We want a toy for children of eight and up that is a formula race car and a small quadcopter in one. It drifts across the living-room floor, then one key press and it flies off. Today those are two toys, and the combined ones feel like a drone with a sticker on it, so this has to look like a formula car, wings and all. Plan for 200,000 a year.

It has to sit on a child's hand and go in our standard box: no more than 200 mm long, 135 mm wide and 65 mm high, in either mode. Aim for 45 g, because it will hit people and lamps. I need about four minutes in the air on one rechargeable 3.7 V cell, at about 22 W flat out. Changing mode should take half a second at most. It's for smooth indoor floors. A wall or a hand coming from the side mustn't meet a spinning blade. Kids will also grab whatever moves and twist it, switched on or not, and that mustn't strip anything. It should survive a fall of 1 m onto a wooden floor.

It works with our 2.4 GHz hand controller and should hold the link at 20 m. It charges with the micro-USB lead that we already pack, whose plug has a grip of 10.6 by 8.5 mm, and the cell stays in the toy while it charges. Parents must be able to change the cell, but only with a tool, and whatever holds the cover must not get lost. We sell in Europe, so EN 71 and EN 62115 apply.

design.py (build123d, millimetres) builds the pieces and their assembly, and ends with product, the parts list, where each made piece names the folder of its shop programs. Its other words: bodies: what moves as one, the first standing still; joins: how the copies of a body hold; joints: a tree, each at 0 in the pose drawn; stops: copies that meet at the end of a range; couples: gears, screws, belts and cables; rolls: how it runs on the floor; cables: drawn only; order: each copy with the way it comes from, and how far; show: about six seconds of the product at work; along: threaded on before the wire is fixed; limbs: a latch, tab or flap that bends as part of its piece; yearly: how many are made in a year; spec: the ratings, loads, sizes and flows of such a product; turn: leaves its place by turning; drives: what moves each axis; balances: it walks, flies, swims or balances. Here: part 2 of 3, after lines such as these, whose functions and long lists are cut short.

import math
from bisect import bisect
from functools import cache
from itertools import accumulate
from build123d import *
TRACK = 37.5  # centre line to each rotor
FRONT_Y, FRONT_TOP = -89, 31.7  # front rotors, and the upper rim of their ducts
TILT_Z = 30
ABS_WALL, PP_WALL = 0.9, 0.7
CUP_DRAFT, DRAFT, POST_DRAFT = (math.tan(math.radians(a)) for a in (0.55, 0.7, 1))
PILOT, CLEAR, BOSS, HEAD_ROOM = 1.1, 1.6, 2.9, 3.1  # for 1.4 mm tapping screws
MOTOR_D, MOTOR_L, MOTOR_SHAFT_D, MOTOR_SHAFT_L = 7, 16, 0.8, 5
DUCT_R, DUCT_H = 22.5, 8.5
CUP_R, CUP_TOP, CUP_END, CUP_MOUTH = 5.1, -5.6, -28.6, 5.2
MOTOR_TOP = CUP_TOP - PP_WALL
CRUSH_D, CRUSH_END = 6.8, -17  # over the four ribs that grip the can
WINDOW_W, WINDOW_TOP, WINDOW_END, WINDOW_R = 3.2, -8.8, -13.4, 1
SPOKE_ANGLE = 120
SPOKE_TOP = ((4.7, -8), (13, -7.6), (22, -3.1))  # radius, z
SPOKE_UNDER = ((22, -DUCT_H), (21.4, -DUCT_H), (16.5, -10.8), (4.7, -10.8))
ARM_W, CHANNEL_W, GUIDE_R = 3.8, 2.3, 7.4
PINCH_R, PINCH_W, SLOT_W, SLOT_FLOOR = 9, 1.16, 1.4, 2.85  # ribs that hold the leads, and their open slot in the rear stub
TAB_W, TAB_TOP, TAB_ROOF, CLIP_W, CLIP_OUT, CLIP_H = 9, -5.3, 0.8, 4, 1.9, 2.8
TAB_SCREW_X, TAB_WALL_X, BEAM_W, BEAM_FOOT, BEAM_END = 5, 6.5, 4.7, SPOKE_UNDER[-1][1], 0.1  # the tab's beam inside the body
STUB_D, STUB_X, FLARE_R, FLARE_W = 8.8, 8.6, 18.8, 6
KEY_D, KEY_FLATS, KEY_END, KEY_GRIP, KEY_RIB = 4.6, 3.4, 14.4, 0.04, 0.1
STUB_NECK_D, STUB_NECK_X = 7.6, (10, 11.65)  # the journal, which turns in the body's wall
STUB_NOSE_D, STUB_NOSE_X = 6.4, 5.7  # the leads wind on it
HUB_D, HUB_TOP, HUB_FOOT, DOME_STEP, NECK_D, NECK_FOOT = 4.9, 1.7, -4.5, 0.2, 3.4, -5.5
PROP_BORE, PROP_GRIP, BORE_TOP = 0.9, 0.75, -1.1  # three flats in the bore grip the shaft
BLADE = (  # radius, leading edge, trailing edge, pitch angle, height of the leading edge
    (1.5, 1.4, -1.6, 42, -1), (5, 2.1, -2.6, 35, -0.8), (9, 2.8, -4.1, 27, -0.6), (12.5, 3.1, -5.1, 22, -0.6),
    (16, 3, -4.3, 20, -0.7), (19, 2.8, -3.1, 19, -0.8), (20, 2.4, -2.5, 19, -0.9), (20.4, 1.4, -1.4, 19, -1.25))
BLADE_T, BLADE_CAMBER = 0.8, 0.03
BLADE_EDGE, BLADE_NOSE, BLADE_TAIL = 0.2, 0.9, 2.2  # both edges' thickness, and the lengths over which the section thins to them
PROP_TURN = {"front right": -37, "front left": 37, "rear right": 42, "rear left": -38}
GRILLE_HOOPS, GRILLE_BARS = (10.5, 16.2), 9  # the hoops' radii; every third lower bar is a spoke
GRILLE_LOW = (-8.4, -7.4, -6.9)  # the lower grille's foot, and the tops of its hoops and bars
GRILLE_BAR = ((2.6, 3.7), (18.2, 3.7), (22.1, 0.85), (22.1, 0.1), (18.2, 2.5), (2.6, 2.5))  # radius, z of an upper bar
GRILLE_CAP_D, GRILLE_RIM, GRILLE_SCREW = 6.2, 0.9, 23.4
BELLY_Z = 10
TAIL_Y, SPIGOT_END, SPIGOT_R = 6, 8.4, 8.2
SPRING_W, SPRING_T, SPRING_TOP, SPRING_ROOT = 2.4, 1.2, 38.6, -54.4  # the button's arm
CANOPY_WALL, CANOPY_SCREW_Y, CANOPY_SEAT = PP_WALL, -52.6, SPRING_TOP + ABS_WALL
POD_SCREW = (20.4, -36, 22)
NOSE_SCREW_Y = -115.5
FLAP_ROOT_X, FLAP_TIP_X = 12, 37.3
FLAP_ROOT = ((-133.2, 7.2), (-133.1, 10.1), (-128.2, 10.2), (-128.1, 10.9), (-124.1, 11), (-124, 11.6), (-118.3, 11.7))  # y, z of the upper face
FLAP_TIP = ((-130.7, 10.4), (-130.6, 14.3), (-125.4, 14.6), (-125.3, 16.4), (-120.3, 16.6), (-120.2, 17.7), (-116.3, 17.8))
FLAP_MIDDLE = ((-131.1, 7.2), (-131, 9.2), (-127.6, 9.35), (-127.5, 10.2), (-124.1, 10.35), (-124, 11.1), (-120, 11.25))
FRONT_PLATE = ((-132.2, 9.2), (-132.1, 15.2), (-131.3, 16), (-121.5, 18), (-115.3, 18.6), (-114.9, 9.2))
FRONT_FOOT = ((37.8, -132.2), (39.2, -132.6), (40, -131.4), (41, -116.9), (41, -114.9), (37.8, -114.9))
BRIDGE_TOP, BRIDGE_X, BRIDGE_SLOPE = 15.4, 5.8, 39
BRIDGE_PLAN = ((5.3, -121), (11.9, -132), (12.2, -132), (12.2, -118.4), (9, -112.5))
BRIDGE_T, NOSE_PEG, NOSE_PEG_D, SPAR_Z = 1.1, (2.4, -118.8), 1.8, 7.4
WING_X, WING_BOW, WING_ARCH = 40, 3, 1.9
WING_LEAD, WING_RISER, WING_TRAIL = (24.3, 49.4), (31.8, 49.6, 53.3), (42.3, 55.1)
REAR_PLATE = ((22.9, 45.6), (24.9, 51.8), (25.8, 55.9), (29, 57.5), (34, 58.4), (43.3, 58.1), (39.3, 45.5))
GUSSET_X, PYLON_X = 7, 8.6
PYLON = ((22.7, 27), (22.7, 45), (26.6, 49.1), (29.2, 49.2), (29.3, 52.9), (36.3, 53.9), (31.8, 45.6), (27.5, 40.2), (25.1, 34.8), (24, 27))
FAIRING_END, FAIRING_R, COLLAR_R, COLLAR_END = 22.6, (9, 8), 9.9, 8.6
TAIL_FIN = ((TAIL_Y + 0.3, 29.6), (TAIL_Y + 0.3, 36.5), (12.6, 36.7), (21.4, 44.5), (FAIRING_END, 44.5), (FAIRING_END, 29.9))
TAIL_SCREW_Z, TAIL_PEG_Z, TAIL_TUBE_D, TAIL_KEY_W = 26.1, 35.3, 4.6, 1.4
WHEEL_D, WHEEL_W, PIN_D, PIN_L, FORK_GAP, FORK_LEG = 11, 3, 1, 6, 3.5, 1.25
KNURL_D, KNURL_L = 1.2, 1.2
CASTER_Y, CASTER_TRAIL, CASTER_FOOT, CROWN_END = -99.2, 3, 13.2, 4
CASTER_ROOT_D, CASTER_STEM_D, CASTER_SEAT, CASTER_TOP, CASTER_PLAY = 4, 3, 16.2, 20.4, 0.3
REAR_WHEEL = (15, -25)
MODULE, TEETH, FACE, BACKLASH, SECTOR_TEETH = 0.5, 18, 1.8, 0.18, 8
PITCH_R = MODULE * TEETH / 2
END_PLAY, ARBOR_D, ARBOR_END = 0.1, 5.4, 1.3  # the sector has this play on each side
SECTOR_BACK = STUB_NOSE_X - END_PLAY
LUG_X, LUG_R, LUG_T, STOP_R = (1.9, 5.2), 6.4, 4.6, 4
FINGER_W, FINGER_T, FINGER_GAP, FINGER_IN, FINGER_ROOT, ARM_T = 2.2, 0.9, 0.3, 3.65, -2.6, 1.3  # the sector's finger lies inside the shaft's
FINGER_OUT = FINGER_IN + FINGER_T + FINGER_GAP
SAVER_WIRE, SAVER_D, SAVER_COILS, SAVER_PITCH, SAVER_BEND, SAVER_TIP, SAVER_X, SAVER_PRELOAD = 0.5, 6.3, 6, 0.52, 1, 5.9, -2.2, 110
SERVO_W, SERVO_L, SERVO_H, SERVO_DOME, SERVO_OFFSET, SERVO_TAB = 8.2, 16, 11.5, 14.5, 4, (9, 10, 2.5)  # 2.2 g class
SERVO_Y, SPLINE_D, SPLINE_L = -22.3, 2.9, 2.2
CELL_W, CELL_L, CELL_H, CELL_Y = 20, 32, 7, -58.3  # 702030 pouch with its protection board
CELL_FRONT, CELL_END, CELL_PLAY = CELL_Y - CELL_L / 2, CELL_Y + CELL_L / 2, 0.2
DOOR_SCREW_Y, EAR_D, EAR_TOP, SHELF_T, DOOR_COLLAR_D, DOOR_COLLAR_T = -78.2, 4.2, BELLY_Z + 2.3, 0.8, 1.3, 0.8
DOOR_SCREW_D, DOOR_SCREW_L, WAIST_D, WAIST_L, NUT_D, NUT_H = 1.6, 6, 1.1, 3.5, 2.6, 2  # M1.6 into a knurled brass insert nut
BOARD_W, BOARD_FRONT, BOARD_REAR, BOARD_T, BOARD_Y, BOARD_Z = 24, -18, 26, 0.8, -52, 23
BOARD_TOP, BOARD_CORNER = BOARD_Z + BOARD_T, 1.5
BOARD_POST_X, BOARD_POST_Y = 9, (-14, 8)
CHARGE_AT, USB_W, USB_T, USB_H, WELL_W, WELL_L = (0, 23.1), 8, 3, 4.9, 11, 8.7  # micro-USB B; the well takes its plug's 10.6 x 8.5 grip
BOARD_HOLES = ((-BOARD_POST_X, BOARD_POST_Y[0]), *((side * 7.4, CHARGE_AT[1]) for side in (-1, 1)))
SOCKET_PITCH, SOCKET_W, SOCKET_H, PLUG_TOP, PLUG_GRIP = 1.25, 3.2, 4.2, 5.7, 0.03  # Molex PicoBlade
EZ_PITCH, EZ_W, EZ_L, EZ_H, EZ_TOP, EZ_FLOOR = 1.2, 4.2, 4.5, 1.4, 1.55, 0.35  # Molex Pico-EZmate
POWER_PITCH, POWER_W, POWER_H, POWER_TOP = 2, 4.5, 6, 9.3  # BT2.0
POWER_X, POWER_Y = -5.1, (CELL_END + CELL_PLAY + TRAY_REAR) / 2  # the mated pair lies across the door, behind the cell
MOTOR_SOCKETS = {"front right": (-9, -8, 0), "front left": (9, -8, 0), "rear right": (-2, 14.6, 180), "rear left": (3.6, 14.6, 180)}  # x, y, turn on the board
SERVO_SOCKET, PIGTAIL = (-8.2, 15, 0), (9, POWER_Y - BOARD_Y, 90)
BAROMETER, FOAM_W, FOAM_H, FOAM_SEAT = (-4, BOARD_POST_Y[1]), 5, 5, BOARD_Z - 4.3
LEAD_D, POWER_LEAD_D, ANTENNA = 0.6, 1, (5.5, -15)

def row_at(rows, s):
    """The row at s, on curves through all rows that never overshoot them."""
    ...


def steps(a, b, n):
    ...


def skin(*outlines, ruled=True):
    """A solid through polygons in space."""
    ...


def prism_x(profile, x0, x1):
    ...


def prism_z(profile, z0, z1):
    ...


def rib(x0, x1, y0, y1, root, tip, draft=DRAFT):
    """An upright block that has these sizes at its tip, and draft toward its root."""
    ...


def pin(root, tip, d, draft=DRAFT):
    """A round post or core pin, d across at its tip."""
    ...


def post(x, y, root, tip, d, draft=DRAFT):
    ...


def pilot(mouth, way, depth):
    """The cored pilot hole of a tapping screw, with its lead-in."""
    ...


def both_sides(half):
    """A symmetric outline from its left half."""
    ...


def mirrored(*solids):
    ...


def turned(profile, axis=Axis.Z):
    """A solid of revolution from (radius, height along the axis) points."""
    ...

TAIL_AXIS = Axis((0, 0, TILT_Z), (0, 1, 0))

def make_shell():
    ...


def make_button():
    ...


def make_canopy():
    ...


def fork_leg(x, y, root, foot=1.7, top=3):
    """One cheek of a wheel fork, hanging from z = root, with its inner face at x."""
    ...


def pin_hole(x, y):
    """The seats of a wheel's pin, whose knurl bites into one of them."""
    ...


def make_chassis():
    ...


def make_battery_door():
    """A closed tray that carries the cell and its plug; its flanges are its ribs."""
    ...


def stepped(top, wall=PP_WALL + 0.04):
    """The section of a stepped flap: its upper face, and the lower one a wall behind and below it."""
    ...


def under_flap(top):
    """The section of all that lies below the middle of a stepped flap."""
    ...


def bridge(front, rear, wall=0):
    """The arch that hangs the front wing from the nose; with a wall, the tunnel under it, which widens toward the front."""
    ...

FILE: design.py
def make_front_wing():
    wall, foot_z = PP_WALL, FRONT_PLATE[0][1]
    (lead, low), trail = FLAP_ROOT[0], FLAP_ROOT[-1][0]
    with BuildPart() as wing:
        add(bridge(-134, -110))
        add(bridge(-135, -109, wall), mode=Mode.SUBTRACT)
        add(prism_z(both_sides(BRIDGE_PLAN), 5, 20), mode=Mode.INTERSECT)
        add(prism_x(under_flap(FLAP_MIDDLE), -20, 20) & rib(-20, 20, -140, FLAP_MIDDLE[-1][0], 0, 20, 0), mode=Mode.SUBTRACT)
        add(prism_x(stepped(FLAP_MIDDLE), 0.3 - FLAP_ROOT_X, FLAP_ROOT_X - 0.3))
        add(mirrored(skin(*([(x, y, z) for y, z in stepped(top)] for x, top in ((FLAP_ROOT_X, FLAP_ROOT), (FLAP_TIP_X + 0.3, FLAP_TIP))))))
        # root ribs, end plates and their feet
        add(mirrored(prism_x([*((y - 0.05, z + 0.1) for y, z in FLAP_ROOT[1:]), (trail - 0.05, 8.8), (lead + 4, low), (lead - 0.15, low)],
                             FLAP_ROOT_X - 0.5, FLAP_ROOT_X + 0.4)))
        add(mirrored(skin(*([(FLAP_TIP_X + t - (z - FRONT_PLATE[4][1]) * DRAFT, y, z) for y, z in FRONT_PLATE] for t in (0, wall + 0.15)))))
        add(mirrored(prism_z(FRONT_FOOT, foot_z, foot_z + wall + 0.25)))
        # the spar under the last step, webs that tie the leading edges together, the screw's seat, and two pegs that keep the wing square to the nose
        (root_y, root_z), (tip_y, tip_z) = FLAP_ROOT[4], FLAP_TIP[4]
        spar = lambda x, y, low, high: [(x, y + 0.02, high), (x, y + 0.07, low), (x, y + wall + 0.09, low), (x, y + wall + 0.14, high)]
        add(mirrored(skin(spar(FLAP_ROOT_X, root_y, SPAR_Z, root_z + 0.1), spar(FLAP_TIP_X + 0.3, tip_y, tip_z - 1.2, tip_z + 0.5))))
        add(skin(*(spar(x, root_y, SPAR_Z, FLAP_MIDDLE[4][1] + 0.3) for x in (-FLAP_ROOT_X, FLAP_ROOT_X))))
        web = lambda x, y, z: [(x, y, z), (x, y + wall + 0.05, z), (x, y + wall + 0.05, z + 2.3), (x, y, z + 2.3)]
        add(mirrored(skin(web(FLAP_ROOT_X, FLAP_MIDDLE[0][0], low), web(FLAP_ROOT_X + 6, lead + 0.65, low + 0.8))))
        add([post(0, NOSE_SCREW_Y, BRIDGE_TOP - 0.3, BRIDGE_TOP - BRIDGE_T, HEAD_ROOM),
             *mirrored(post(*NOSE_PEG, BRIDGE_TOP - 0.3, BRIDGE_TOP + wall + 0.2, NOSE_PEG_D - 0.18, 0.1))])
        add(post(0, NOSE_SCREW_Y, BRIDGE_TOP - 2, BRIDGE_TOP + 1, CLEAR, 0), mode=Mode.SUBTRACT)
    return wing.part


def wing_section(x, wall=PP_WALL + 0.04):
    """The rear wing's Z section: lower plane, riser and cambered upper plane."""
    crown = 1 - (x / WING_X) ** 2
    bow = WING_BOW * crown
    (y0, z0), (y1, z1, z2), (y3, z3) = WING_LEAD, WING_RISER, WING_TRAIL
    y0, y1, z3 = y0 - bow, y1 - bow, z3 + WING_ARCH * crown
    sag, low = ((y1 + y3) / 2 + 1, z2 + 0.25), z0 - wall - 0.12
    curves = [[(y0, z0 - wall), (y0, z0)], [(y0, z0), (y1 - 0.1, z1)], [(y1 - 0.1, z1), (y1, z2)],
              [(y1, z2), sag, (y3, z3)], [(y3, z3), (y3, z3 - 1.12 * wall)],
              [(y3, z3 - 1.12 * wall), (sag[0], sag[1] - wall), (y1 + wall, z2 - wall)],
              [(y1 + wall, z2 - wall), (y1 + wall, low)], [(y1 + wall, low), (y0, z0 - wall)]]
    return Wire([Edge.make_bezier(*((x, y, z) for y, z in c)) for c in curves])


def plate_along_y(outline, x, thick, parting):
    """A plate of this outline, thickest at y = parting, with draft toward both ends."""
    ys = [y for y, _ in outline]
    plan = [(x + side * (thick / 2 - abs(y - parting) * DRAFT), y)
            for side, run in ((1, (min(ys) - 1, parting, max(ys) + 1)), (-1, (max(ys) + 1, parting, min(ys) - 1))) for y in run]
    return prism_x(outline, x - 2, x + 2) & prism_z(plan, -10, 70)


def make_rear_wing():
    wall, back = PP_WALL, FAIRING_END
    plate, parting = wall + 0.28, WING_RISER[0] + wall / 2
    riser_y = WING_RISER[0] - WING_BOW * (1 - (GUSSET_X / WING_X) ** 2)
    with BuildPart() as wing:
        add(Solid.make_loft([wing_section(x) for x in steps(-WING_X - 0.2, WING_X + 0.2, 4)]))
        add(mirrored(plate_along_y(REAR_PLATE, WING_X + 0.3, plate, parting)))
        # above the upper plane the end plates' inner faces keep their draft up to the trailing edge
        above = [(parting, WING_RISER[2] - 0.3), (37.5, WING_RISER[2] + 0.1),
                 (WING_TRAIL[0] - 0.1, WING_TRAIL[1] - 0.4), (WING_TRAIL[0] - 0.1, 60), (parting, 60)]
        face = WING_X + 0.3 - plate / 2
        wedge = prism_z([(face, parting), (face - 12 * DRAFT, parting + 12), (face + 0.4, parting + 12), (face + 0.4, parting)], 40, 70)
        add(mirrored(wedge & prism_x(above, 30, 50) & prism_x(REAR_PLATE, 30, 50)))
        add(mirrored(prism_x([(riser_y + 0.3, WING_RISER[2] - 0.1), (riser_y - 0.6, WING_RISER[2] - 0.1), (riser_y - 6, WING_LEAD[1] - 0.2),
                              (riser_y + 0.3, WING_LEAD[1] - 0.2)], GUSSET_X - wall / 2, GUSSET_X + wall / 2)))
        add(mirrored(plate_along_y(PYLON, PYLON_X, 1.15, PYLON[0][0] - 0.5)))
        # cross bar with the peg and the screw tube that plug into the fairing
        with BuildSketch(Plane.XZ.offset(-back)):
            Polygon(*both_sides([(2.2, TAIL_SCREW_Z - 3), (PYLON_X, 27.2), (PYLON_X, 31.5), (1.7, 31.5), (1.3, TAIL_PEG_Z + 1.3)]), align=None)
        extrude(amount=wall + 0.2, dir=(0, 1, 0))
        add(pin((0, back + 0.2, TAIL_SCREW_Z), (0, SPIGOT_END, TAIL_SCREW_Z), TAIL_TUBE_D - 0.2))
        add(pin((0, back + 0.2, TAIL_PEG_Z), (0, back - 1.6, TAIL_PEG_Z), 1.4, 0.05))
        add(pin((0, back + 2, TAIL_SCREW_Z), (0, SPIGOT_END + 0.9, TAIL_SCREW_Z), HEAD_ROOM - 0.1), mode=Mode.SUBTRACT)
        add(pin((0, SPIGOT_END + 1, TAIL_SCREW_Z), (0, SPIGOT_END - 1, TAIL_SCREW_Z), CLEAR, 0), mode=Mode.SUBTRACT)
    return wing.part


def make_tail_fairing():
    wall, (r0, r1), bore = PP_WALL, FAIRING_R, SPIGOT_R + 0.1
    with BuildPart() as fairing:
        with BuildSketch(Plane.XY.offset(TILT_Z)):
            Polygon((bore + 0.3, TAIL_Y), (COLLAR_R - 0.3, TAIL_Y), (COLLAR_R, TAIL_Y + 0.3),
                    (COLLAR_R - 0.1, COLLAR_END), (r0, COLLAR_END + 0.3), (r1, FAIRING_END - 0.6),
                    (r1 - 0.6, FAIRING_END), (0, FAIRING_END), (0, FAIRING_END - wall), (r1 - wall, FAIRING_END - wall),
                    (bore - 0.03, COLLAR_END + 0.3), (bore, TAIL_Y + 0.3), align=None)
        revolve(axis=TAIL_AXIS)
        inside = turned([(0, TAIL_Y), (r0 - wall / 2, TAIL_Y), (r0 - wall / 2, COLLAR_END),
                         (r1 - wall / 2, FAIRING_END - wall / 2), (0, FAIRING_END - wall / 2)], TAIL_AXIS)
        add(mirrored(plate_along_y(TAIL_FIN, PYLON_X - 0.2, 1.25, TAIL_Y) - inside))
        # the key that enters the shell's notch, and holes for the wing's tube and peg
        add(skin(*([(side * (TAIL_KEY_W / 2 + g), y, z) for side, z in ((-1, low), (1, low), (1, high), (-1, high))]
                   for y, g, low, high in ((TAIL_Y + 0.6, 0, TILT_Z + bore - 0.7, TILT_Z + bore + 0.3),
                                           (FAIRING_END - wall / 2, 0.2, TILT_Z + bore - 0.9, TILT_Z + r1 - wall / 2)))))
        add([pin((0, FAIRING_END + 1, z), (0, FAIRING_END - 1.5, z), d, 0) for z, d in ((TAIL_SCREW_Z, TAIL_TUBE_D + 0.3), (TAIL_PEG_Z, 1.8))],
            mode=Mode.SUBTRACT)
        with BuildSketch(Plane.XZ.offset(-FAIRING_END)):  # air outlets
            with Locations((0, TILT_Z)):
                Circle(r1 - 1.4)
                Rectangle(TAIL_TUBE_D + 2.2, 2 * r1, mode=Mode.SUBTRACT)
        extrude(amount=wall + 0.1, mode=Mode.SUBTRACT)
    return fairing.part


# ---------------------------------------------------------------- ducts and propellers
def spoke(width, low=0, drop=0):
    """A kinked spoke along +x, thickest along its lower edge."""
    outline = [*((r, z - drop) for r, z in SPOKE_TOP), *((r, z - low) for r, z in SPOKE_UNDER)]
    return skin(*([(r, side * (width / 2 - (z + DUCT_H) * DRAFT), z) for r, z in outline] for side in (-1, 1)))


def windows(start=2.6, end=CUP_R + 0.2):
    """The two openings in a motor cup, round at their lower ends."""
    with BuildSketch(Plane.XZ.offset(-start)) as outline:
        with Locations((0, WINDOW_TOP)):
            Rectangle(WINDOW_W, WINDOW_TOP - WINDOW_END, align=(Align.CENTER, Align.MAX))
        fillet(outline.vertices().group_by(Axis.Y)[0], WINDOW_R)
    opening = Solid.extrude(outline.sketch.face(), (0, end - start, 0))
    return [opening, opening.mirror(Plane.XZ)]


def hoops(low, high):
    """The round bars of a grille."""
    foot = PP_WALL / 2
    top = foot - (high - low) * DRAFT
    return [turned([(r - foot, low), (r + foot, low), (r + top, high), (r - top, high)]) for r in GRILLE_HOOPS]


def duct_frame():
    """Ring, spokes, lower grille and motor cup, which all four ducts share."""
    wall, split = PP_WALL, SPOKE_UNDER[-1][1]
    lean, foot = DUCT_H * DRAFT, CUP_R - (split - CUP_END) * CUP_DRAFT
    mouth, bore = foot - wall, foot - wall - (MOTOR_TOP - CUP_END) * CUP_DRAFT
    with BuildPart() as frame:
        with BuildSketch(Plane.XZ):
            Polygon((DUCT_R - wall - 0.03, 0), (DUCT_R - wall - 0.03 - lean, -DUCT_H), (DUCT_R - lean, -DUCT_H), (DUCT_R, 0), align=None)
            with BuildLine():
                Polyline((CUP_MOUTH / 2, CUP_TOP), (CUP_R - 0.5, CUP_TOP), (CUP_R - 0.07, CUP_TOP - 0.45),
                         (CUP_R, split), (foot, CUP_END + 0.2), (foot - 0.15, CUP_END),
                         (mouth, CUP_END), (bore, MOTOR_TOP), (CUP_MOUTH / 2, MOTOR_TOP), close=True)
            make_face()
        revolve(axis=Axis.Z)
        add([spoke(wall + 0.1).rotate(Axis.Z, side * SPOKE_ANGLE) for side in (-1, 1)] + [spoke(ARM_W)])
        # the lower grille between the spokes, and the bosses for the upper one's screws
        bar = rib(SPOKE_TOP[0][0], DUCT_R - wall / 2 - 0.1, -wall / 2, wall / 2, GRILLE_LOW[0], GRILLE_LOW[2])
        add([bar.rotate(Axis.Z, 360 / GRILLE_BARS * k) for k in range(GRILLE_BARS) if k % 3])
        add(hoops(GRILLE_LOW[0] + 0.1, GRILLE_LOW[1]))
        add([post(0, side * GRILLE_SCREW, 0, -4.4, BOSS) for side in (-1, 1)])
        # the channel of the leads, under the arm and between two fins on the cup
        add([rib(CUP_R - 0.7, GUIDE_R - 0.2, side * (CHANNEL_W / 2 + 0.2), side * (CHANNEL_W / 2 + 0.2 + wall), split + 0.3, CUP_END + 0.3)
             for side in (-1, 1)])
        add(spoke(CHANNEL_W, 1, wall + 0.1) & rib(CUP_R, DUCT_R - wall - 0.25, -3, 3, -20, 0, 0), mode=Mode.SUBTRACT)
        add(rib(3, CUP_R + 0.5, -CHANNEL_W / 2, CHANNEL_W / 2, CUP_END - 1, MOTOR_TOP - MOTOR_L + 0.3), mode=Mode.SUBTRACT)
        # two ribs that pinch the leads, and the crush ribs that hold the can against the lip
        add([rib(PINCH_R, PINCH_R + wall, side * PINCH_W / 2, side * (CHANNEL_W / 2 + 0.2), SPOKE_TOP[0][1] - 0.3, split + 0.3) for side in (-1, 1)])
        crush = rib(CRUSH_D / 2 + (MOTOR_TOP - CRUSH_END) * DRAFT, bore + 0.3, -wall / 2, wall / 2, MOTOR_TOP + 0.2, CRUSH_END)
        add([crush.rotate(Axis.Z, 45 + 90 * k) for k in range(4)])
        add([*windows(), *(pilot((0, side * GRILLE_SCREW, 0), (0, 0, -1), 3.6) for side in (-1, 1))], mode=Mode.SUBTRACT)
    return frame.part


def make_front_duct():
    wall, half, beam, under = PP_WALL, TAB_W / 2, BEAM_W / 2, TAB_TOP - TAB_ROOF
    screw, body, end = TRACK - TAB_SCREW_X, TRACK - TAB_WALL_X, TRACK - BEAM_END
    ring = post(0, 0, BEAM_FOOT - 1, 0, 2 * DUCT_R - wall - 0.2, 0)
    with BuildPart() as duct:
        add(duct_frame())
        # the tab that keys into the body, with the little framed clip above it and a rib in each corner
        add(rib(DUCT_R - 1.5, body, -half, half, -DUCT_H, TAB_TOP) - ring)
        add([rib(DUCT_R - 0.4, DUCT_R + CLIP_OUT - cut, cut - CLIP_W / 2, CLIP_W / 2 - cut, TAB_TOP - 0.2, TAB_TOP + CLIP_H - drop)
             for cut, drop in ((0, 0.5), (0.45, 0))])
        add([rib(DUCT_R - 0.8, DUCT_R + 0.5, side * (half - 0.3), side * (half + wall), -DUCT_H, TAB_TOP - 0.3) - ring for side in (-1, 1)])
        add(rib(DUCT_R + 0.1, body + 1, wall - half, half - wall, -DUCT_H - 1, under), mode=Mode.SUBTRACT)
        add(rib(DUCT_R - 1.5, DUCT_R + 0.5, -CHANNEL_W / 2 + 0.05, CHANNEL_W / 2 - 0.05, -DUCT_H - 1, under), mode=Mode.SUBTRACT)
        # the arm's two walls run on at their full depth, under the ring and past the screw to the car's middle, where an end wall joins them
        with BuildSketch(Plane.XY.offset(TAB_TOP)):
            Polygon((body - 0.5, 0.1 - half), (body, 0.1 - half), (screw + 2, -beam - 0.1), (end + 0.07, -beam - 0.1),
                    (end + 0.07, beam + 0.1), (screw + 2, beam + 0.1), (body, half - 0.1), (body - 0.5, half - 0.1), align=None)
            with Locations((screw, 0)):
                Circle(CLEAR / 2, mode=Mode.SUBTRACT)
        extrude(amount=-TAB_ROOF)
        run = ((DUCT_R - 0.4, ARM_W / 2 - 0.04), (DUCT_R + 2, ARM_W / 2 - 0.04), (screw - 3, beam), (end - 0.02, beam))
        for side in (-1, 1):
            add(rib(SPOKE_UNDER[2][0] - 1, DUCT_R, side * (ARM_W / 2 - 0.04 - wall), side * (ARM_W / 2 - 0.04), 0.5 - DUCT_H, BEAM_FOOT - 0.01))
            add(skin(*([*((x, side * (y + g), z) for x, y in run), *((x, side * (y - wall - g), z) for x, y in run[::-1])]
                       for z, g in ((under + 0.3, (under + 0.3 - BEAM_FOOT) * DRAFT), (BEAM_FOOT, 0)))))
        add(rib(end - wall, end, 0.2 - beam, beam - 0.2, under + 0.3, BEAM_FOOT))
    return duct.part


def key_section():
    """The socket for the cross shaft's two-flat end, with four crush ribs that keep it tight over the tolerances."""
    with BuildSketch() as key:
        Circle((KEY_D - KEY_GRIP) / 2)
        Rectangle(2 * KEY_D, KEY_FLATS - KEY_GRIP, mode=Mode.INTERSECT)
        with GridLocations(2, KEY_FLATS + 2 * (0.4 - KEY_RIB), 2, 2):
            Circle(0.4, mode=Mode.SUBTRACT)
    return key.sketch.face()


def make_rear_duct():
    middle, mouth, collar = -DUCT_H / 2, TRACK - STUB_NOSE_X, TRACK - STUB_X
    socket = Plane(origin=(mouth, 0, middle), x_dir=(0, 1, 0), z_dir=(-1, 0, 0))
    r, neck, nose, root = STUB_D / 2, STUB_NECK_D / 2, STUB_NOSE_D / 2, TRACK - DUCT_R + 1.5
    stub = turned([(0, STUB_NOSE_X), (nose - 0.2, STUB_NOSE_X), (nose, STUB_NOSE_X + 0.2), (nose, STUB_X), (r, STUB_X), (r, STUB_NECK_X[0]),
                   (neck, STUB_NECK_X[0]), (neck, STUB_NECK_X[1]), (r, STUB_NECK_X[1]), (r, root), (0, root)], Axis((TRACK, 0, middle), (-1, 0, 0)))
    with BuildPart() as duct:
        add(duct_frame())
        add(stub - post(0, 0, -DUCT_H - 1, 1, 2 * DUCT_R - PP_WALL - 0.2, 0))
        # the arm flares where it meets the ring
        for side in (-1, 1):
            foot = side * (ARM_W / 2 - 0.4)
            plans = ([(FLARE_R - 1, foot, z), (DUCT_R, foot, z), (DUCT_R, side * (FLARE_W / 2 - z * POST_DRAFT), z),
                      (FLARE_R - 1, foot + side * (0.05 - z * POST_DRAFT), z)] for z in (-12, 0))
            add(skin(*plans) & spoke(2 * FLARE_W))
        # the keyed socket, and the open slot that the leads are laid into, with two ribs that pinch them
        extrude(socket * key_section(), amount=KEY_END - STUB_NOSE_X, dir=(-1, 0, 0), mode=Mode.SUBTRACT)
        add(pin((mouth + 0.1, 0, middle), (mouth - 0.6, 0, middle), KEY_FLATS - 0.3, 0.9), mode=Mode.SUBTRACT)
        add([rib(x0, x1, -w / 2, w / 2, -DUCT_H - 1, middle - SLOT_FLOOR)
             for x0, x1, w in ((DUCT_R - 1.5, collar - 0.9, SLOT_W), (collar - 1, collar + 1, PINCH_W))], mode=Mode.SUBTRACT)
    return duct.part


def blade_line(row):
    """Leading edge, middle and trailing edge of a blade's camber line."""
    r, lead, trail, pitch, high = row
    a, b = Vector(r, lead, high), Vector(r, trail, high - (lead - trail) * math.tan(math.radians(pitch)))
    return a, (a + b) / 2 + Vector(0, 0, 2 * BLADE_CAMBER * (b - a).length), b


def blade_rows():
    return [(r, *row_at(BLADE, r)) for r in (*steps(BLADE[0][0], 18, 11), 19.1, 19.9, 20.25, BLADE[-1][0])]


def blade():
    """An aerofoil with a round nose and a tail that thins to the trailing edge."""
    wires = []
    for row in blade_rows():
        camber, stretch = Edge.make_bezier(*blade_line(row)), 1 / math.cos(math.radians(row[3]))
        nose, tail = min(BLADE_NOSE / camber.length, 0.25), 1 - min(BLADE_TAIL / camber.length, 0.4)
        bow = camber @ ((nose + tail) / 2) * 2 - (camber @ nose + camber @ tail) / 2
        spine = (((camber @ 0, BLADE_EDGE), (camber @ (nose / 8), BLADE_T), (camber @ nose, BLADE_T)),
                 ((camber @ nose, BLADE_T), (bow, BLADE_T), (camber @ tail, BLADE_T)),
                 ((camber @ tail, BLADE_T), (camber @ ((2 * tail + 1) / 3), BLADE_T), (camber @ 1, BLADE_EDGE)))
        back, face = ([[p + Vector(0, 0, up * stretch * thick / 2) for p, thick in curve] for curve in spine] for up in (1, -1))
        curves = [*back, (back[-1][-1], face[-1][-1]), *(c[::-1] for c in face[::-1]), (face[0][0], back[0][0])]
        wires.append(Wire([Edge.make_bezier(*c) for c in curves]))
    return Solid.make_loft(wires)


def make_grille():
    """The upper grille, screwed on over the propeller; a push on its middle lands on the smooth hub."""
    wall, places = PP_WALL, [(0, side * GRILLE_SCREW) for side in (-1, 1)]
    low, high = GRILLE_BAR[-1][1] + 0.1, GRILLE_BAR[0][1] - 0.1
    bar = skin(*([(r, side * (wall / 2 - z * DRAFT), z) for r, z in GRILLE_BAR] for side in (-1, 1)))
    with BuildPart() as grille:
        add(turned([(DUCT_R - wall - 0.03, 0), (DUCT_R, 0), (DUCT_R - 0.01, GRILLE_RIM), (DUCT_R - wall - 0.02, GRILLE_RIM)]))
        add([bar.rotate(Axis.Z, 360 / GRILLE_BARS * k) for k in range(GRILLE_BARS)])
        add([post(0, 0, low, high, GRILLE_CAP_D), *hoops(low, high)])
        add([post(x, y, 0, GRILLE_RIM, CLEAR + 2 * wall) for x, y in places])
        # screw holes, and room for the rear duct's stub, which stands a little above its ring
        add([*(post(x, y, -1, 2, CLEAR, 0) for x, y in places), rib(DUCT_R - 1, DUCT_R + 1, -1.6, 1.6, -1, 0.25, 0)], mode=Mode.SUBTRACT)
    return grille.part


def make_propeller_ccw():
    with BuildPart() as propeller:
        with BuildSketch(Plane.XZ):
            with BuildLine():
                Polyline((HUB_D / 2 - DOME_STEP, HUB_TOP - 2), (HUB_D / 2 - 0.06, HUB_TOP - 2), (HUB_D / 2, HUB_FOOT), (NECK_D / 2, HUB_FOOT), (NECK_D / 2, NECK_FOOT),
                         (PROP_BORE / 2 + 0.3, NECK_FOOT), (PROP_BORE / 2, NECK_FOOT + 0.3),
                         (PROP_BORE / 2, BORE_TOP), (0, BORE_TOP), (0, HUB_TOP - 2), (0.55, HUB_TOP - 2), (0.6, HUB_TOP), (1.3, HUB_TOP))
                RadiusArc((1.3, HUB_TOP), (HUB_D / 2 - DOME_STEP, HUB_TOP - 2), 2.6)
            make_face()
        revolve(axis=Axis.Z)
        with BuildSketch(Plane.XY.offset(BORE_TOP)):
            Circle(PROP_BORE / 2 + 0.2)
            RegularPolygon(PROP_GRIP / 2, 3, major_radius=False, mode=Mode.SUBTRACT)
        extrude(amount=NECK_FOOT + 0.5 - BORE_TOP)
        add([blade().rotate(Axis.Z, a) for a in (0, 180)])
    return propeller.part


def make_propeller_cw():
    with BuildPart() as propeller:
        add(make_propeller_ccw())
        mirror(about=Plane.XZ, mode=Mode.REPLACE)
    return propeller.part


# ---------------------------------------------------------------- wheels
def make_wheel():
    r, half, bore = WHEEL_D / 2, WHEEL_W / 2, PIN_D / 2 + 0.1
    side = [(bore, half - 0.15), (bore + 0.15, half), (1.4, half), (1.5, 0.4), (r - 0.9, 0.4), (r - 0.8, half - 0.2), (r - 0.4, half - 0.2)]
    with BuildPart() as wheel:
        with BuildSketch(Plane.XZ):
            with BuildLine():
                Polyline(*((a, -b) for a, b in side[::-1]), *side)
                ThreePointArc(side[-1], (r, 0), (side[-1][0], -side[-1][1]))
            make_face()
        revolve(axis=Axis.Z)
    return wheel.part

def make_caster_fork():
    """Its greased stem stands on the z axis and carries the nose on its step; the wheel trails toward +y."""
    crown, half, top = WHEEL_D + 0.5, FORK_GAP / 2 + FORK_LEG + 0.1, CASTER_TOP + CASTER_PLAY
    with BuildPart() as fork:
        add(rib(-half, half, -CASTER_ROOT_D / 2 - 0.1, CROWN_END, crown, crown + 1))  # short, to swing clear of the falling keel
        add([fork_leg(side * FORK_GAP / 2, CASTER_TRAIL, crown + 0.2, 3.2, 3.7) for side in (-1, 1)])
        with BuildSketch(Plane.XZ):
            Polygon((0, crown + 0.5), (CASTER_ROOT_D / 2, crown + 0.5), (CASTER_ROOT_D / 2 - 0.04, CASTER_SEAT), (CASTER_STEM_D / 2, CASTER_SEAT),
                    (CASTER_STEM_D / 2, top - 0.3), (CASTER_STEM_D / 2 - 0.25, top), (0, top), align=None)
        revolve(axis=Axis.Z)
        add([pilot((0, 0, top), (0, 0, -1), 5.4), pin_hole(0, CASTER_TRAIL)], mode=Mode.SUBTRACT)
    return fork.part


# ---------------------------------------------------------------- tilt drive
def bevel_tooth():
    """One tooth of a mitre gear whose cone points up to the origin: the involute of the back cone, shrinking toward the apex."""
    cone = PITCH_R * math.sqrt(2)
    base, alpha = cone * math.cos(math.radians(20)), math.radians(20)
    involute = lambda a: math.tan(a) - a
    half = lambda r: (math.pi * MODULE - BACKLASH) / 4 / cone + involute(alpha) - involute(math.acos(base / r))
    flank = [(r * math.cos(half(r)) - cone, r * math.sin(half(r))) for r in steps(base + 0.02, cone + 0.9 * MODULE, 4)]
    foot = (-1.25 * MODULE - 0.2, flank[0][1] + 0.03)
    wires = []
    for size in (1, 1 - FACE / cone):
        at = lambda h, t: Vector(PITCH_R + h / math.sqrt(2), t, -PITCH_R + h / math.sqrt(2)) * size
        left, right = ([at(h, side * t) for h, t in flank] for side in (1, -1))
        low = [at(foot[0], side * foot[1]) for side in (1, -1)]
        wires.append(Wire([Edge.make_line(low[0], left[0]), Edge.make_spline(left), Edge.make_line(left[-1], right[-1]),
                           Edge.make_spline(right[::-1]), Edge.make_line(right[0], low[1]), Edge.make_line(low[1], low[0])]))
    return Solid.make_loft(wires, True)


def root_cone(bore):
    """(radius, z) round a mitre gear's root cone, from its bore to just behind its heel."""
    r, z = PITCH_R - 1.25 * MODULE / math.sqrt(2), -PITCH_R - 1.25 * MODULE / math.sqrt(2)
    toe = 1 - (FACE + 0.15) / (PITCH_R * math.sqrt(2))
    return [(bore, z * toe), (r * toe, z * toe), (r * 1.025, z * 1.025)]


def spline_section(grow=0):
    """The servo's ten-tooth output spline."""
    return [((SPLINE_D / 2 - 0.25 * (k % 4 > 1) + grow) * math.cos(a), (SPLINE_D / 2 - 0.25 * (k % 4 > 1) + grow) * math.sin(a))
            for k, a in enumerate(steps(0, 2 * math.pi, 40)[:-1])]


def make_pinion():
    back = SERVO_Y + SERVO_DOME + 0.2
    with BuildPart() as pinion:
        with BuildSketch(Plane.XZ):
            Polygon((0.7, -4), (2.2, -4), *root_cone(0)[1:], (3.7, -5.7), (2.4, -5.7), (2.35, back), (0.7, back), align=None)
        revolve(axis=Axis.Z)
        with PolarLocations(0, TEETH):
            add(bevel_tooth())
        add([prism_z(spline_section(-0.02), back - 1, back + SPLINE_L - 0.2), post(0, 0, back - 0.1, back + 0.4, SPLINE_D - 0.6, 1)], mode=Mode.SUBTRACT)
    return pinion.part


def make_sector():
    """It turns freely on the shaft, and drives it through its finger and the saver spring; its bore, end faces and teeth, and the spring's arbor, are greased."""
    pitch, bore, half, top = 360 / TEETH, KEY_D / 2 + 0.08, FINGER_W / 2, FINGER_IN + FINGER_T
    with BuildPart() as sector:
        with BuildSketch(Plane.XZ):
            Polygon(*root_cone(bore), (3.7, -SECTOR_BACK), (bore, -SECTOR_BACK), align=None)
        revolve(axis=Axis.Z)
        with PolarLocations(0, SECTOR_TEETH, -1.5 * pitch, SECTOR_TEETH * pitch):
            add(bevel_tooth())
        add(prism_z(both_sides([(1.2, -ARBOR_D / 2 - 0.15), (1.9, 0.5 - top), (half, -top)]), -SECTOR_BACK, FINGER_ROOT))
        finger = lambda z, g: [(x, y, z) for x, y in both_sides([(half - 0.35 - g, -FINGER_IN - g), (half - g, -FINGER_IN - 0.45), (half - g, g - top)])]
        add(skin(finger(FINGER_ROOT, 0), finger(LUG_X[0] - 0.25, 0.04)))
    return sector.part


def make_cross_shaft():
    """Along x, with two flats from end to end; its lug meets the shell at one end of the swing and the chassis at the other."""
    r, shoulder, arbor, flange, (lug_x, lug_end) = KEY_D / 2, root_cone(0)[0][1] + END_PLAY, ARBOR_D / 2, FINGER_IN - 0.35, LUG_X
    half, top = FINGER_W / 2, FINGER_OUT + FINGER_T
    with BuildPart() as shaft:
        with BuildSketch():
            Polygon((-KEY_END, r - 0.4), (-KEY_END, 0), (KEY_END, 0), (KEY_END, r - 0.4), (KEY_END - 0.5, r), (lug_x + 0.3, r), (lug_x + 0.3, flange),
                    (ARBOR_END, flange), (ARBOR_END, arbor), (shoulder, arbor), (shoulder, r), (0.5 - KEY_END, r), align=None)
        revolve(axis=Axis.X)
        Box(3 * KEY_END, KEY_FLATS, 3 * KEY_D, mode=Mode.INTERSECT)
        lug = skin(*([(x, y, side * (LUG_T / 2 + (5 - y) * DRAFT)) for x, side in ((lug_x + g, -1), (lug_end - g, -1), (lug_end - g, 1), (lug_x + g, 1))]
                     for y, g in ((0, 0), (LUG_R, LUG_R * DRAFT))))
        add(lug & pin((0, 0, 0), (KEY_END, 0, 0), 2 * LUG_R, 0))
        add(prism_x(both_sides([(KEY_FLATS / 2, 2), (KEY_FLATS / 2, FINGER_IN), (half, top)]), lug_x, lug_x + ARM_T))
        add(prism_z([(lug_x + 0.1, -half), (lug_x + 0.1, half), (FINGER_ROOT - 0.1, half), (FINGER_ROOT - 0.5, half - 0.4),
                     (FINGER_ROOT - 0.5, 0.4 - half), (FINGER_ROOT - 0.1, -half)], FINGER_OUT, top))
    return shaft.part


def saver_wire():
    """The spring's legs cross over its coils, so that spreading them winds it up: a leg's length, the angle of its bend, and that of the coils."""
    reach = SAVER_D / 2 + SAVER_BEND
    past = math.asin(((FINGER_W + SAVER_WIRE) / 2 - SAVER_BEND) / reach)
    return SAVER_TIP - reach * math.cos(past), 90 + math.degrees(past), 360 * SAVER_COILS + 2 * math.degrees(past)


def make_saver_spring():
    """Music wire (EN 10270-1 DH), wound round the x axis, with one leg on each side of both fingers."""
    leg, bend, wrap = saver_wire()
    start = Plane(origin=(SAVER_X, 0, 0), x_dir=(0, 0, 1), z_dir=(1, 0, 0)).rotated((90 - bend, 0, 0))
    coils = start * Edge.make_helix(SAVER_PITCH, SAVER_PITCH * wrap / 360, SAVER_D / 2)
    edges = [coils]
    for at, onward in ((coils @ 0, -(coils % 0)), (coils @ 1, coils % 1)):
        plane = Plane(origin=at, x_dir=onward, z_dir=onward.cross(Vector(0, at.Y, at.Z)))
        with BuildLine(plane) as end:
            arc = JernArc((0, 0), (1, 0), SAVER_BEND, bend)
            PolarLine(arc @ 1, leg, bend)
        edges += end.line.edges()
    path = Wire(edges)
    with BuildPart() as spring:
        with BuildSketch(Plane(origin=path @ 0, z_dir=path % 0)):
            Circle(SAVER_WIRE / 2)
        sweep(path=path)
    return spring.part


# ---------------------------------------------------------------- electrics
def make_board():
    with BuildPart() as board:
        with BuildSketch():
            with Locations((0, (BOARD_FRONT + BOARD_REAR) / 2)):
                RectangleRounded(BOARD_W, BOARD_REAR - BOARD_FRONT, BOARD_CORNER)
            with Locations(*BOARD_HOLES):
                Circle(CLEAR / 2, mode=Mode.SUBTRACT)
        extrude(amount=BOARD_T)
    return board.part


def make_barometer_foam():
    """Dry open-cell foam, which the board squeezes into its pocket; no adhesive comes near the sensor's vent."""
    with BuildPart() as foam:
        with BuildSketch():
            RectangleRounded(FOAM_W, FOAM_W, 0.5)
        extrude(amount=FOAM_H)
    return foam.part


# ---------------------------------------------------------------- bought parts
DOWN, UP = (Align.CENTER, Align.CENTER, Align.MAX), (Align.CENTER, Align.CENTER, Align.MIN)


def make_motor():
    """Steel can with its front bush and end cap; the front face lies at z = 0."""
    r, bore = MOTOR_D / 2, MOTOR_SHAFT_D / 2 + 0.02
    with BuildPart() as motor:
        with BuildSketch(Plane.XZ):
            Polygon((bore, 0.4), (1.1, 0.4), (1.1, 0), (r - 0.3, 0), (r, -0.3), (r, 1 - MOTOR_L), (r - 0.15, 1 - MOTOR_L),
                    (r - 0.15, -MOTOR_L), (0, -MOTOR_L), (0, -12), (bore, -12), align=None)
        revolve(axis=Axis.Z)
    return motor.part


def make_motor_shaft():
    with BuildPart() as shaft:
        with Locations((0, 0, MOTOR_SHAFT_L)):
            Cylinder(MOTOR_SHAFT_D / 2, MOTOR_SHAFT_L + 12, align=DOWN)
        chamfer(shaft.edges().sort_by(Axis.Z)[-1], 0.1)
    return shaft.part


def make_servo():
    """Its output stands on the z axis."""
    middle = SERVO_L / 2 - SERVO_OFFSET
    with BuildPart() as servo:
        with Locations((0, middle, 0)):
            Box(SERVO_W, SERVO_L, SERVO_H, align=UP)
        with Locations((0, middle, SERVO_TAB[0])):
            Box(5, SERVO_L + 2 * SERVO_TAB[2], SERVO_TAB[1] - SERVO_TAB[0], align=UP)
        with Locations((0, 0, SERVO_H)):
            Cylinder(3.8, SERVO_DOME - SERVO_H, align=UP)
        with Locations((0, 4.2, SERVO_H)):
            Cylinder(2.2, SERVO_DOME - SERVO_H - 0.8, align=UP)
        with Locations((0, 0, SERVO_DOME)):
            Cylinder(1.55, 4, align=DOWN, mode=Mode.SUBTRACT)
    return servo.part


def make_servo_output():
    with BuildPart() as output:
        with Locations((0, 0, SERVO_DOME)):
            Cylinder(1.5, 4, align=DOWN)
        with BuildSketch(Plane.XY.offset(SERVO_DOME)):
            Polygon(*spline_section(), align=None)
        extrude(amount=SPLINE_L)
    return output.part


def make_battery():
    with BuildPart() as cell:
        Box(CELL_W, CELL_L, CELL_H, align=UP)
        fillet(cell.edges().filter_by(Axis.Y), 1.5)
    return cell.part


def socket(poles, pitch, width, height):
    """A shrouded header with a keyway in one wall."""
    with BuildPart() as part:
        Box((poles - 1) * pitch + width - 0.3 * (pitch < 2) - 0.6 * (pitch == 2), width, height, align=UP)
        with Locations((0, 0, 1.2)):
            Box((poles - 1) * pitch + width - 1.5, width - 1, height, align=UP, mode=Mode.SUBTRACT)
        with Locations((0, width / 2, 1.8)):
            Box(pitch, 1.2, height, align=UP, mode=Mode.SUBTRACT)
    return part.part


def plug(poles, pitch, width, height, top):
    """Its crimp housing, with key and grip, as it sits in the header."""
    with BuildPart() as part:
        with Locations((0, 0, 1.2)):
            Box((poles - 1) * pitch + width - 1.5, width - 1 + PLUG_GRIP, top - 1.2, align=UP)
        with Locations((0, width / 2 - 0.4, 2)):
            Box(pitch - 0.1, 0.8, top - 2, align=UP)
        with Locations((0, 0, top)):
            Box((poles - 1) * pitch + width - 0.4, width - 1, 0.7, align=DOWN)
    return part.part


def make_motor_socket():
    """A low header, open on top, with a gap toward -y for the leads."""
    with BuildPart() as part:
        Box(EZ_W, EZ_L, EZ_H, align=UP)
        with Locations((0, 0, EZ_FLOOR)):
            Box(EZ_W - 0.8, EZ_L - 1, EZ_H, align=UP, mode=Mode.SUBTRACT)
        with Locations((0, -EZ_L / 2, EZ_FLOOR + 0.25)):
            Box(2 * EZ_PITCH - 0.2, 2, EZ_H, align=UP, mode=Mode.SUBTRACT)
    return part.part


def make_motor_plug():
    """It is pressed into the header from above; its nose keys it."""
    with BuildPart() as part:
        with Locations((0, 0, EZ_TOP)):
            Box(EZ_W - 0.8 + PLUG_GRIP, EZ_L - 1, EZ_TOP - EZ_FLOOR, align=DOWN)
        with Locations((0, 0.5 - EZ_L / 2, EZ_TOP)):
            Box(2 * EZ_PITCH - 0.3, 1, EZ_TOP - EZ_FLOOR - 0.3, align=DOWN)
    return part.part


def make_servo_socket():
    return socket(3, SOCKET_PITCH, SOCKET_W, SOCKET_H)


def make_servo_plug():
    return plug(3, SOCKET_PITCH, SOCKET_W, SOCKET_H, PLUG_TOP)


def make_battery_socket():
    return socket(2, POWER_PITCH, POWER_W, POWER_H)


def make_battery_plug():
    return plug(2, POWER_PITCH, POWER_W, POWER_H, POWER_TOP)


def make_charge_socket():
    """Upright micro-USB B receptacle: steel shell and tongue."""
    with BuildPart() as part:
        Box(USB_W, USB_T, USB_H, align=UP)
        chamfer(part.edges().filter_by(Axis.Z).group_by(Axis.Y)[0], 0.8)
        with BuildSketch(Plane.XY.offset(USB_H)):
            Polygon(*both_sides([(2.7, -0.93), (3.45, -0.18), (3.45, 0.92)]), align=None)
            with Locations((0, 0.35)):
                Rectangle(5, 0.6, mode=Mode.SUBTRACT)
        extrude(amount=-3.5, mode=Mode.SUBTRACT)
    return part.part


def tapping_screw(length, head=2.7):
    """1.4 mm pan-head screw for plastics, with a cross recess."""
    with BuildPart() as screw:
        with BuildSketch(Plane.XZ):
            Polygon((0, -length), (0.15, -length), (0.7, 1.12 - length), (0.7, 0), (head / 2, 0), (head / 2, 0.35),
                    (1.35, 0.4), (1.35, 0.67), (0.95, 1.16), (0, 1.16), align=None)
        revolve(axis=Axis.Z)
        with Locations((0, 0, 0.5)):
            Box(1.4, 0.35, 1, align=UP, mode=Mode.SUBTRACT)
            Box(0.35, 1.4, 1, align=UP, mode=Mode.SUBTRACT)
    return screw.part


def make_screw():
    return tapping_screw(4)


def make_long_screw():
    return tapping_screw(6)


def make_flange_screw():
    return tapping_screw(4, 4.2)


def make_wheel_pin():
    """An axle pin with a straight knurl at the end that goes in last."""
    with BuildPart() as axle:
        Cylinder(PIN_D / 2, PIN_L, align=UP)
        chamfer(axle.edges().filter_by(GeomType.CIRCLE), 0.1)
        with BuildSketch(Plane.XY.offset(PIN_L - 0.1)):
            with PolarLocations(PIN_D / 2 - 0.02, 8):
                RegularPolygon((KNURL_D - PIN_D) / 2 + 0.02, 4)
        extrude(amount=0.1 - KNURL_L)
    return axle.part


def make_door_screw():
    """Captive pan-head screw: once its thread is through the door's collar, it turns and slides there on its waist."""
    r, waist = DOOR_SCREW_D / 2, WAIST_D / 2
    with BuildPart() as screw:
        with BuildSketch(Plane.XZ):
            Polygon((0, -DOOR_SCREW_L), (r - 0.2, -DOOR_SCREW_L), (r, 0.2 - DOOR_SCREW_L), (r, -WAIST_L), (waist, -WAIST_L), (waist, 0),
                    (1.6, 0), (1.6, 0.6), (1, 1.3), (0, 1.3), align=None)
        revolve(axis=Axis.Z)
        with Locations((0, 0, 0.5)):
            Box(1.6, 0.4, 1, align=UP, mode=Mode.SUBTRACT)
            Box(0.4, 1.6, 1, align=UP, mode=Mode.SUBTRACT)
    return screw.part


def make_door_nut():
    """Heat-set insert, drawn at its hole's size; its knurls hold it against the driver's push and turn."""
    with BuildPart() as nut:
        with BuildSketch():
            Circle(NUT_D / 2)
            Circle(DOOR_SCREW_D / 2, mode=Mode.SUBTRACT)
        extrude(amount=-NUT_H)
    return nut.part


# ---------------------------------------------------------------- places
PODS = {  # each duct's place; diagonal rotors turn the same way
    "front right": Location((-TRACK, FRONT_Y, FRONT_TOP)),
    "front left": Location((TRACK, FRONT_Y, FRONT_TOP), (0, 0, 180)),
    "rear right": Location((-TRACK, -DUCT_H / 2, TILT_Z), (90, 0, 0)),
    "rear left": Location((TRACK, -DUCT_H / 2, TILT_Z), (90, 0, 180))}
WHEELS = {"front wheel": (0, CASTER_Y + CASTER_TRAIL, WHEEL_D / 2), "right wheel": (-REAR_WHEEL[0], REAR_WHEEL[1], WHEEL_D / 2),
          "left wheel": (*REAR_WHEEL, WHEEL_D / 2)}
SERVO_PLACE = Location((0, SERVO_Y, TILT_Z), (-90, 0, 0))
POWER_PLACE = Location(Plane(origin=(POWER_X, POWER_Y, BELLY_Z + POWER_W / 2), x_dir=(0, 1, 0), z_dir=(1, 0, 0)))
FROM_BELOW = (180, 0, 0)


def on_board(x, y, turn=0):
    return Location((x, BOARD_Y + y, BOARD_TOP), (0, 0, turn))


def propeller_place(pod):
    return PODS[pod] * Rotation(0, 0, PROP_TURN[pod] + 180 * ("left" in pod))


if __name__ == "__main__":
    front_duct, rear_duct, red, black = make_front_duct(), make_rear_duct(), make_propeller_cw(), make_propeller_ccw()
    motor, motor_shaft, wheel, wheel_pin = make_motor(), make_motor_shaft(), make_wheel(), make_wheel_pin()
    grille = make_grille()
    screw, long_screw, motor_socket, motor_plug = make_screw(), make_long_screw(), make_motor_socket(), make_motor_plug()
    assembly = Compound(children=[
        Location() * make_chassis(),  # Chassis-1
        Location() * make_shell(),  # Shell-1
        Location() * make_canopy(),  # Canopy-1
        Location() * make_button(),  # Button-1
        Location() * make_front_wing(),  # Front wing-1
        Location() * make_rear_wing(),  # Rear wing-1
        Location() * make_tail_fairing(),  # Tail fairing-1
        Location() * make_battery_door(),  # Battery door-1
        *[PODS[pod] * front_duct for pod in ("front right", "front left")],  # Front duct
        *[PODS[pod] * rear_duct for pod in ("rear right", "rear left")],  # Rear duct
        *[place * Pos(0, 0, MOTOR_TOP) * motor for place in PODS.values()],  # Motor
        *[place * Pos(0, 0, MOTOR_TOP) * motor_shaft for place in PODS.values()],  # Motor shaft
        *[propeller_place(pod) * black for pod in ("front right", "rear left")],  # Propeller CCW
        *[propeller_place(pod) * red for pod in ("front left", "rear right")],  # Propeller CW
        *[place * grille for place in PODS.values()],  # Grille
        Location((0, 0, TILT_Z)) * make_cross_shaft(),  # Cross shaft-1
        Location(Plane(origin=(0, 0, TILT_Z), x_dir=(0, -1, 0), z_dir=(1, 0, 0))) * make_sector(),  # Sector-1
        Location((0, 0, TILT_Z)) * make_saver_spring(),  # Saver spring-1
        Location((0, 0, TILT_Z), (-90, 0, 0)) * make_pinion(),  # Pinion-1
        SERVO_PLACE * make_servo(),  # Servo-1
        SERVO_PLACE * make_servo_output(),  # Servo output-1
        Location((0, CASTER_Y, 0)) * make_caster_fork(),  # Caster fork-1
        *[Location(at, (0, 90, 0)) * wheel for at in WHEELS.values()],  # Wheel
        *[Location(at, (0, math.copysign(90, at[0]), 0)) * Pos(0, 0, -PIN_L / 2) * wheel_pin for at in WHEELS.values()],  # Wheel pin
        Location((0, BOARD_Y, BOARD_Z)) * make_board(),  # Board-1
        Location((BAROMETER[0], BOARD_Y + BAROMETER[1], FOAM_SEAT - 0.5)) * make_barometer_foam(),  # Barometer foam-1
        *[on_board(*at) * motor_socket for at in MOTOR_SOCKETS.values()],  # Motor socket
        *[on_board(*at) * motor_plug for at in MOTOR_SOCKETS.values()],  # Motor plug
        on_board(*SERVO_SOCKET) * make_servo_socket(),  # Servo socket-1
        on_board(*SERVO_SOCKET) * make_servo_plug(),  # Servo plug-1
        Location((CHARGE_AT[0], BOARD_Y + CHARGE_AT[1], BOARD_Z), FROM_BELOW) * make_charge_socket(),  # Charge socket-1
        POWER_PLACE * make_battery_socket(),  # Battery socket-1
        POWER_PLACE * make_battery_plug(),  # Battery plug-1
        Location((0, CELL_Y, BELLY_Z)) * make_battery(),  # Battery-1
        *[Location((side * TAB_SCREW_X, FRONT_Y, FRONT_TOP + TAB_TOP)) * screw for side in (-1, 1)],  # Screw
        *[on_board(*at) * screw for at in BOARD_HOLES],  # Screw
        Location((0, SPIGOT_END + 0.9, TAIL_SCREW_Z), (-90, 0, 0)) * screw,  # Screw-6
        *[Location((side * POD_SCREW[0], POD_SCREW[1], POD_SCREW[2] - 0.9), FROM_BELOW) * screw for side in (-1, 1)],  # Screw
        *[place * Pos(0, side * GRILLE_SCREW, GRILLE_RIM) * screw for place in PODS.values() for side in (-1, 1)],  # Screw
        Location((0, NOSE_SCREW_Y, BRIDGE_TOP - BRIDGE_T), FROM_BELOW) * long_screw,  # Long screw-1
        Location((0, CANOPY_SCREW_Y, SPRING_TOP - SPRING_T), FROM_BELOW) * long_screw,  # Long screw-2
        Location((0, CASTER_Y, CASTER_TOP + CASTER_PLAY)) * make_flange_screw(),  # Flange screw-1
        Location((0, DOOR_SCREW_Y, BELLY_Z - PP_WALL), FROM_BELOW) * make_door_screw(),  # Door screw-1
        Location((0, DOOR_SCREW_Y, EAR_TOP + SHELF_T + NUT_H)) * make_door_nut(),  # Door nut-1
    ])


def point(place, *at):
    return [round(v, 3) for v in (place * Pos(*at)).position]


def way(place, *along):
    return [round(v, 3) for v in (place * Pos(*along)).position - place.position]


def wire(colour, d, through):
    return {"d": d, "finish": f"{colour} plastic", "through": through}


def into_plug(place, pole):
    return ("body", point(place, pole, 0, PLUG_TOP), way(place, 0, 0, -1))


def motor_leads():
    """From each motor's end cap up the cup's groove and along the arm, then through the tab or the stub's slot to its plug."""
    cap, groove, low = MOTOR_TOP - MOTOR_L, CUP_R + 0.45, BOARD_TOP + EZ_TOP - 0.45
    in_duct = [((1.4, cap), (0, -1)), (((1.4 + groove) / 2, cap - 2.2), (1, 0)), ((groove, cap), (0, 1)),
               ((groove, -11.7), (0, 1)), ((groove + 2.1, -9.6), (1, 0)), ((13, -9.3), (1, 0.25))]
    for _, pod, prop in ROTORS:
        place, body, side = PODS[pod], "body" if "front" in pod else "rear pods", 1 if "left" in pod else -1
        socket_place = on_board(*MOTOR_SOCKETS[pod])
        for pole, colour in zip((-1, 1), ("white", "black") if "CCW" in prop else ("red", "blue")):
            off = pole * side * (LEAD_D / 2 + 0.02)
            through = [(body, point(place, r, off * -side, z), way(place, dr, 0, dz)) for (r, z), (dr, dz) in in_duct]
            x, y, _ = end = point(socket_place, pole * EZ_PITCH / 2, -EZ_L / 2, 0)
            if "front" in pod:  # down between the post and the body's wall, and back under the beam
                lane, under = TAB_SCREW_X + 2.3 + off, FRONT_TOP + BEAM_FOOT - 0.7
                through += [(body, point(place, DUCT_R - 1, off * -side, -7.2), way(place, 1, 0, 0)),
                            (body, [side * 10.4, FRONT_Y + off - 0.4, under + 3.2], [-side, 0, -0.3]),
                            (body, [side * lane, FRONT_Y + off + 0.2, under + 0.9], [-side * 0.15, 0.7, -1]),
                            (body, [side * lane, FRONT_Y + 2.6, under - 0.1], [0, 1, 0]),
                            (body, [x, BOARD_Y + BOARD_POST_Y[0] - 1, low + 1.1], [0, 1, 0])]
            else:  # a quarter turn round the stub's nose, which unwinds into slack as the ducts swing level, and forward beside the servo
                slot, r, lane = SLOT_FLOOR + LEAD_D / 2 + 0.05, STUB_NOSE_D / 2 + LEAD_D / 2 + 0.1, STUB_X - 2.15 - off
                through += [(body, point(place, along, off * -side, -DUCT_H / 2 - out), way(place, 1, 0, 0))
                            for along, out in ((DUCT_R - 1, slot), (TRACK - STUB_X, r))]
                through += [(body, [side * lane, r * math.sqrt(0.5), TILT_Z - r * math.sqrt(0.5)], [0, -1, -1]),
                            ("body", [side * lane, 0, TILT_Z - r], [0, -1, 0]),
                            ("body", [side * (lane - 0.8), -5, TILT_Z - r + 0.4], [0, -1, 0]),
                            ("body", [side * (lane - 0.8), SERVO_Y, TILT_Z - r + 0.2], [0, -1, 0])]
            yield wire(colour, LEAD_D, [*through, ("body", [*end[:2], low], way(socket_place, 0, 1, 0))])


def servo_leads():
    place = on_board(*SERVO_SOCKET)
    for pole, colour in zip((-1, 0, 1), ("brown", "red", "orange")):
        x, y, z = point(place, pole * SOCKET_PITCH, 0, PLUG_TOP)
        yield wire(colour, LEAD_D, [("body", [-2.9 + pole * (LEAD_D + 0.05), SERVO_Y, TILT_Z - 1.5], [0, -1, 0]),
                                    ("body", [x, y + 2.2, z + 2], [0, -1, 0]), into_plug(place, pole * SOCKET_PITCH)])


def battery_leads():
    """The cell's short leads to its plug, and the board's pigtail, on which the mated pair hangs 14 mm clear of the belly once the door is off."""
    level, r = BELLY_Z + POWER_W / 2, 3.6
    for pole, colour in ((-1, "red"), (1, "black")):
        y, end = POWER_Y + pole * POWER_PITCH / 2, POWER_X + POWER_TOP
        yield wire(colour, POWER_LEAD_D, [("body", [end + y - CELL_END, CELL_END, level], [0, 1, 0]), ("body", [end, y, level], [-1, 0, 0])])
        loop = [((PIGTAIL[0], BOARD_Z), (0, -1)), ((PIGTAIL[0] - r, level + 2 * r), (-1, 0)), ((POWER_X, level + 2 * r), (-1, 0)),
                ((POWER_X - r, level + r), (0, -1)), ((POWER_X, level), (1, 0))]
        yield wire(colour, POWER_LEAD_D, [("body", [x, y, z], [dx, 0, dz]) for (x, z), (dx, dz) in loop])


def antenna():
    x, y, z = point(on_board(*ANTENNA), 0, 0, 0)
    return wire("white", LEAD_D, [("body", [x, y, z], [0, 0, 1]), ("body", [x, y - 4, z + 5], [-0.2, -1, 0.3]), ("body", [2, y - 28, z + 4], [0, -1, -0.2])])


def moulded(folder, material, finish):
    return {"folder": folder, "material": material, "finish": finish}


BLACK, RED = "#1b1b1d plastic", "#e01a22 plastic"
MOTOR = "coreless motor 716, 3.7 V 1.6 A 50000 rpm, with high-flex leads"
SERVO = "coreless micro servo 2.2 g, 3.7 V 0.3 A 0.35 kgf cm, with potentiometer"
ROTORS = [(1, "front right", "Propeller CCW-1"), (2, "front left", "Propeller CW-1"), (3, "rear right", "Propeller CW-2"), (4, "rear left", "Propeller CCW-2")]
DUCTS = ["Front duct-1", "Front duct-2", "Rear duct-1", "Rear duct-2"]
SOCKETS = [*(f"Motor socket-{k}" for k in (1, 2, 3, 4)), "Servo socket-1"]
ABOVE, BELOW, BEHIND = ({"from": direction, "travel": 40} for direction in ([0, 0, 1], [0, 0, -1], [0, 1, 0]))

product = {
    "name": "Land-and-air toy quadcopter with tilting rear ducts",
    "yearly": 200000,
    "pieces": {
        "Chassis": moulded("chassis", "PP", BLACK),
        "Shell": moulded("shell", "PP", RED),
        "Canopy": moulded("canopy", "PP", "#2c3034 plastic"),
        "Button": moulded("button", "ABS", RED),
        "Front wing": moulded("front_wing", "PP", BLACK),
        "Rear wing": moulded("rear_wing", "PP", BLACK),
        "Tail fairing": moulded("tail_fairing", "PP", BLACK),
        "Battery door": moulded("battery_door", "PP", BLACK),
        "Front duct": moulded("front_duct", "PP", BLACK),
        "Rear duct": moulded("rear_duct", "PP", BLACK),
        "Grille": moulded("grille", "PP", BLACK),
        "Propeller CCW": moulded("propeller_ccw", "PP", BLACK),
        "Propeller CW": moulded("propeller_cw", "PP", RED),
        "Cross shaft": moulded("cross_shaft", "acetal (POM)", "white plastic"),
        "Sector": moulded("sector", "PA6", "white plastic"),
        "Pinion": moulded("pinion", "acetal (POM)", "white plastic"),
        "Caster fork": moulded("caster_fork", "PA6", BLACK),
        "Wheel": moulded("wheel", "acetal (POM)", BLACK),
        "Saver spring": {"folder": "saver_spring", "material": "spring steel", "finish": "steel"},
        "Board": {"folder": "board", "material": "FR4", "finish": "#1d6b34 plastic"},
        "Barometer foam": {"folder": "barometer_foam", "material": "foam", "finish": "black foam"},
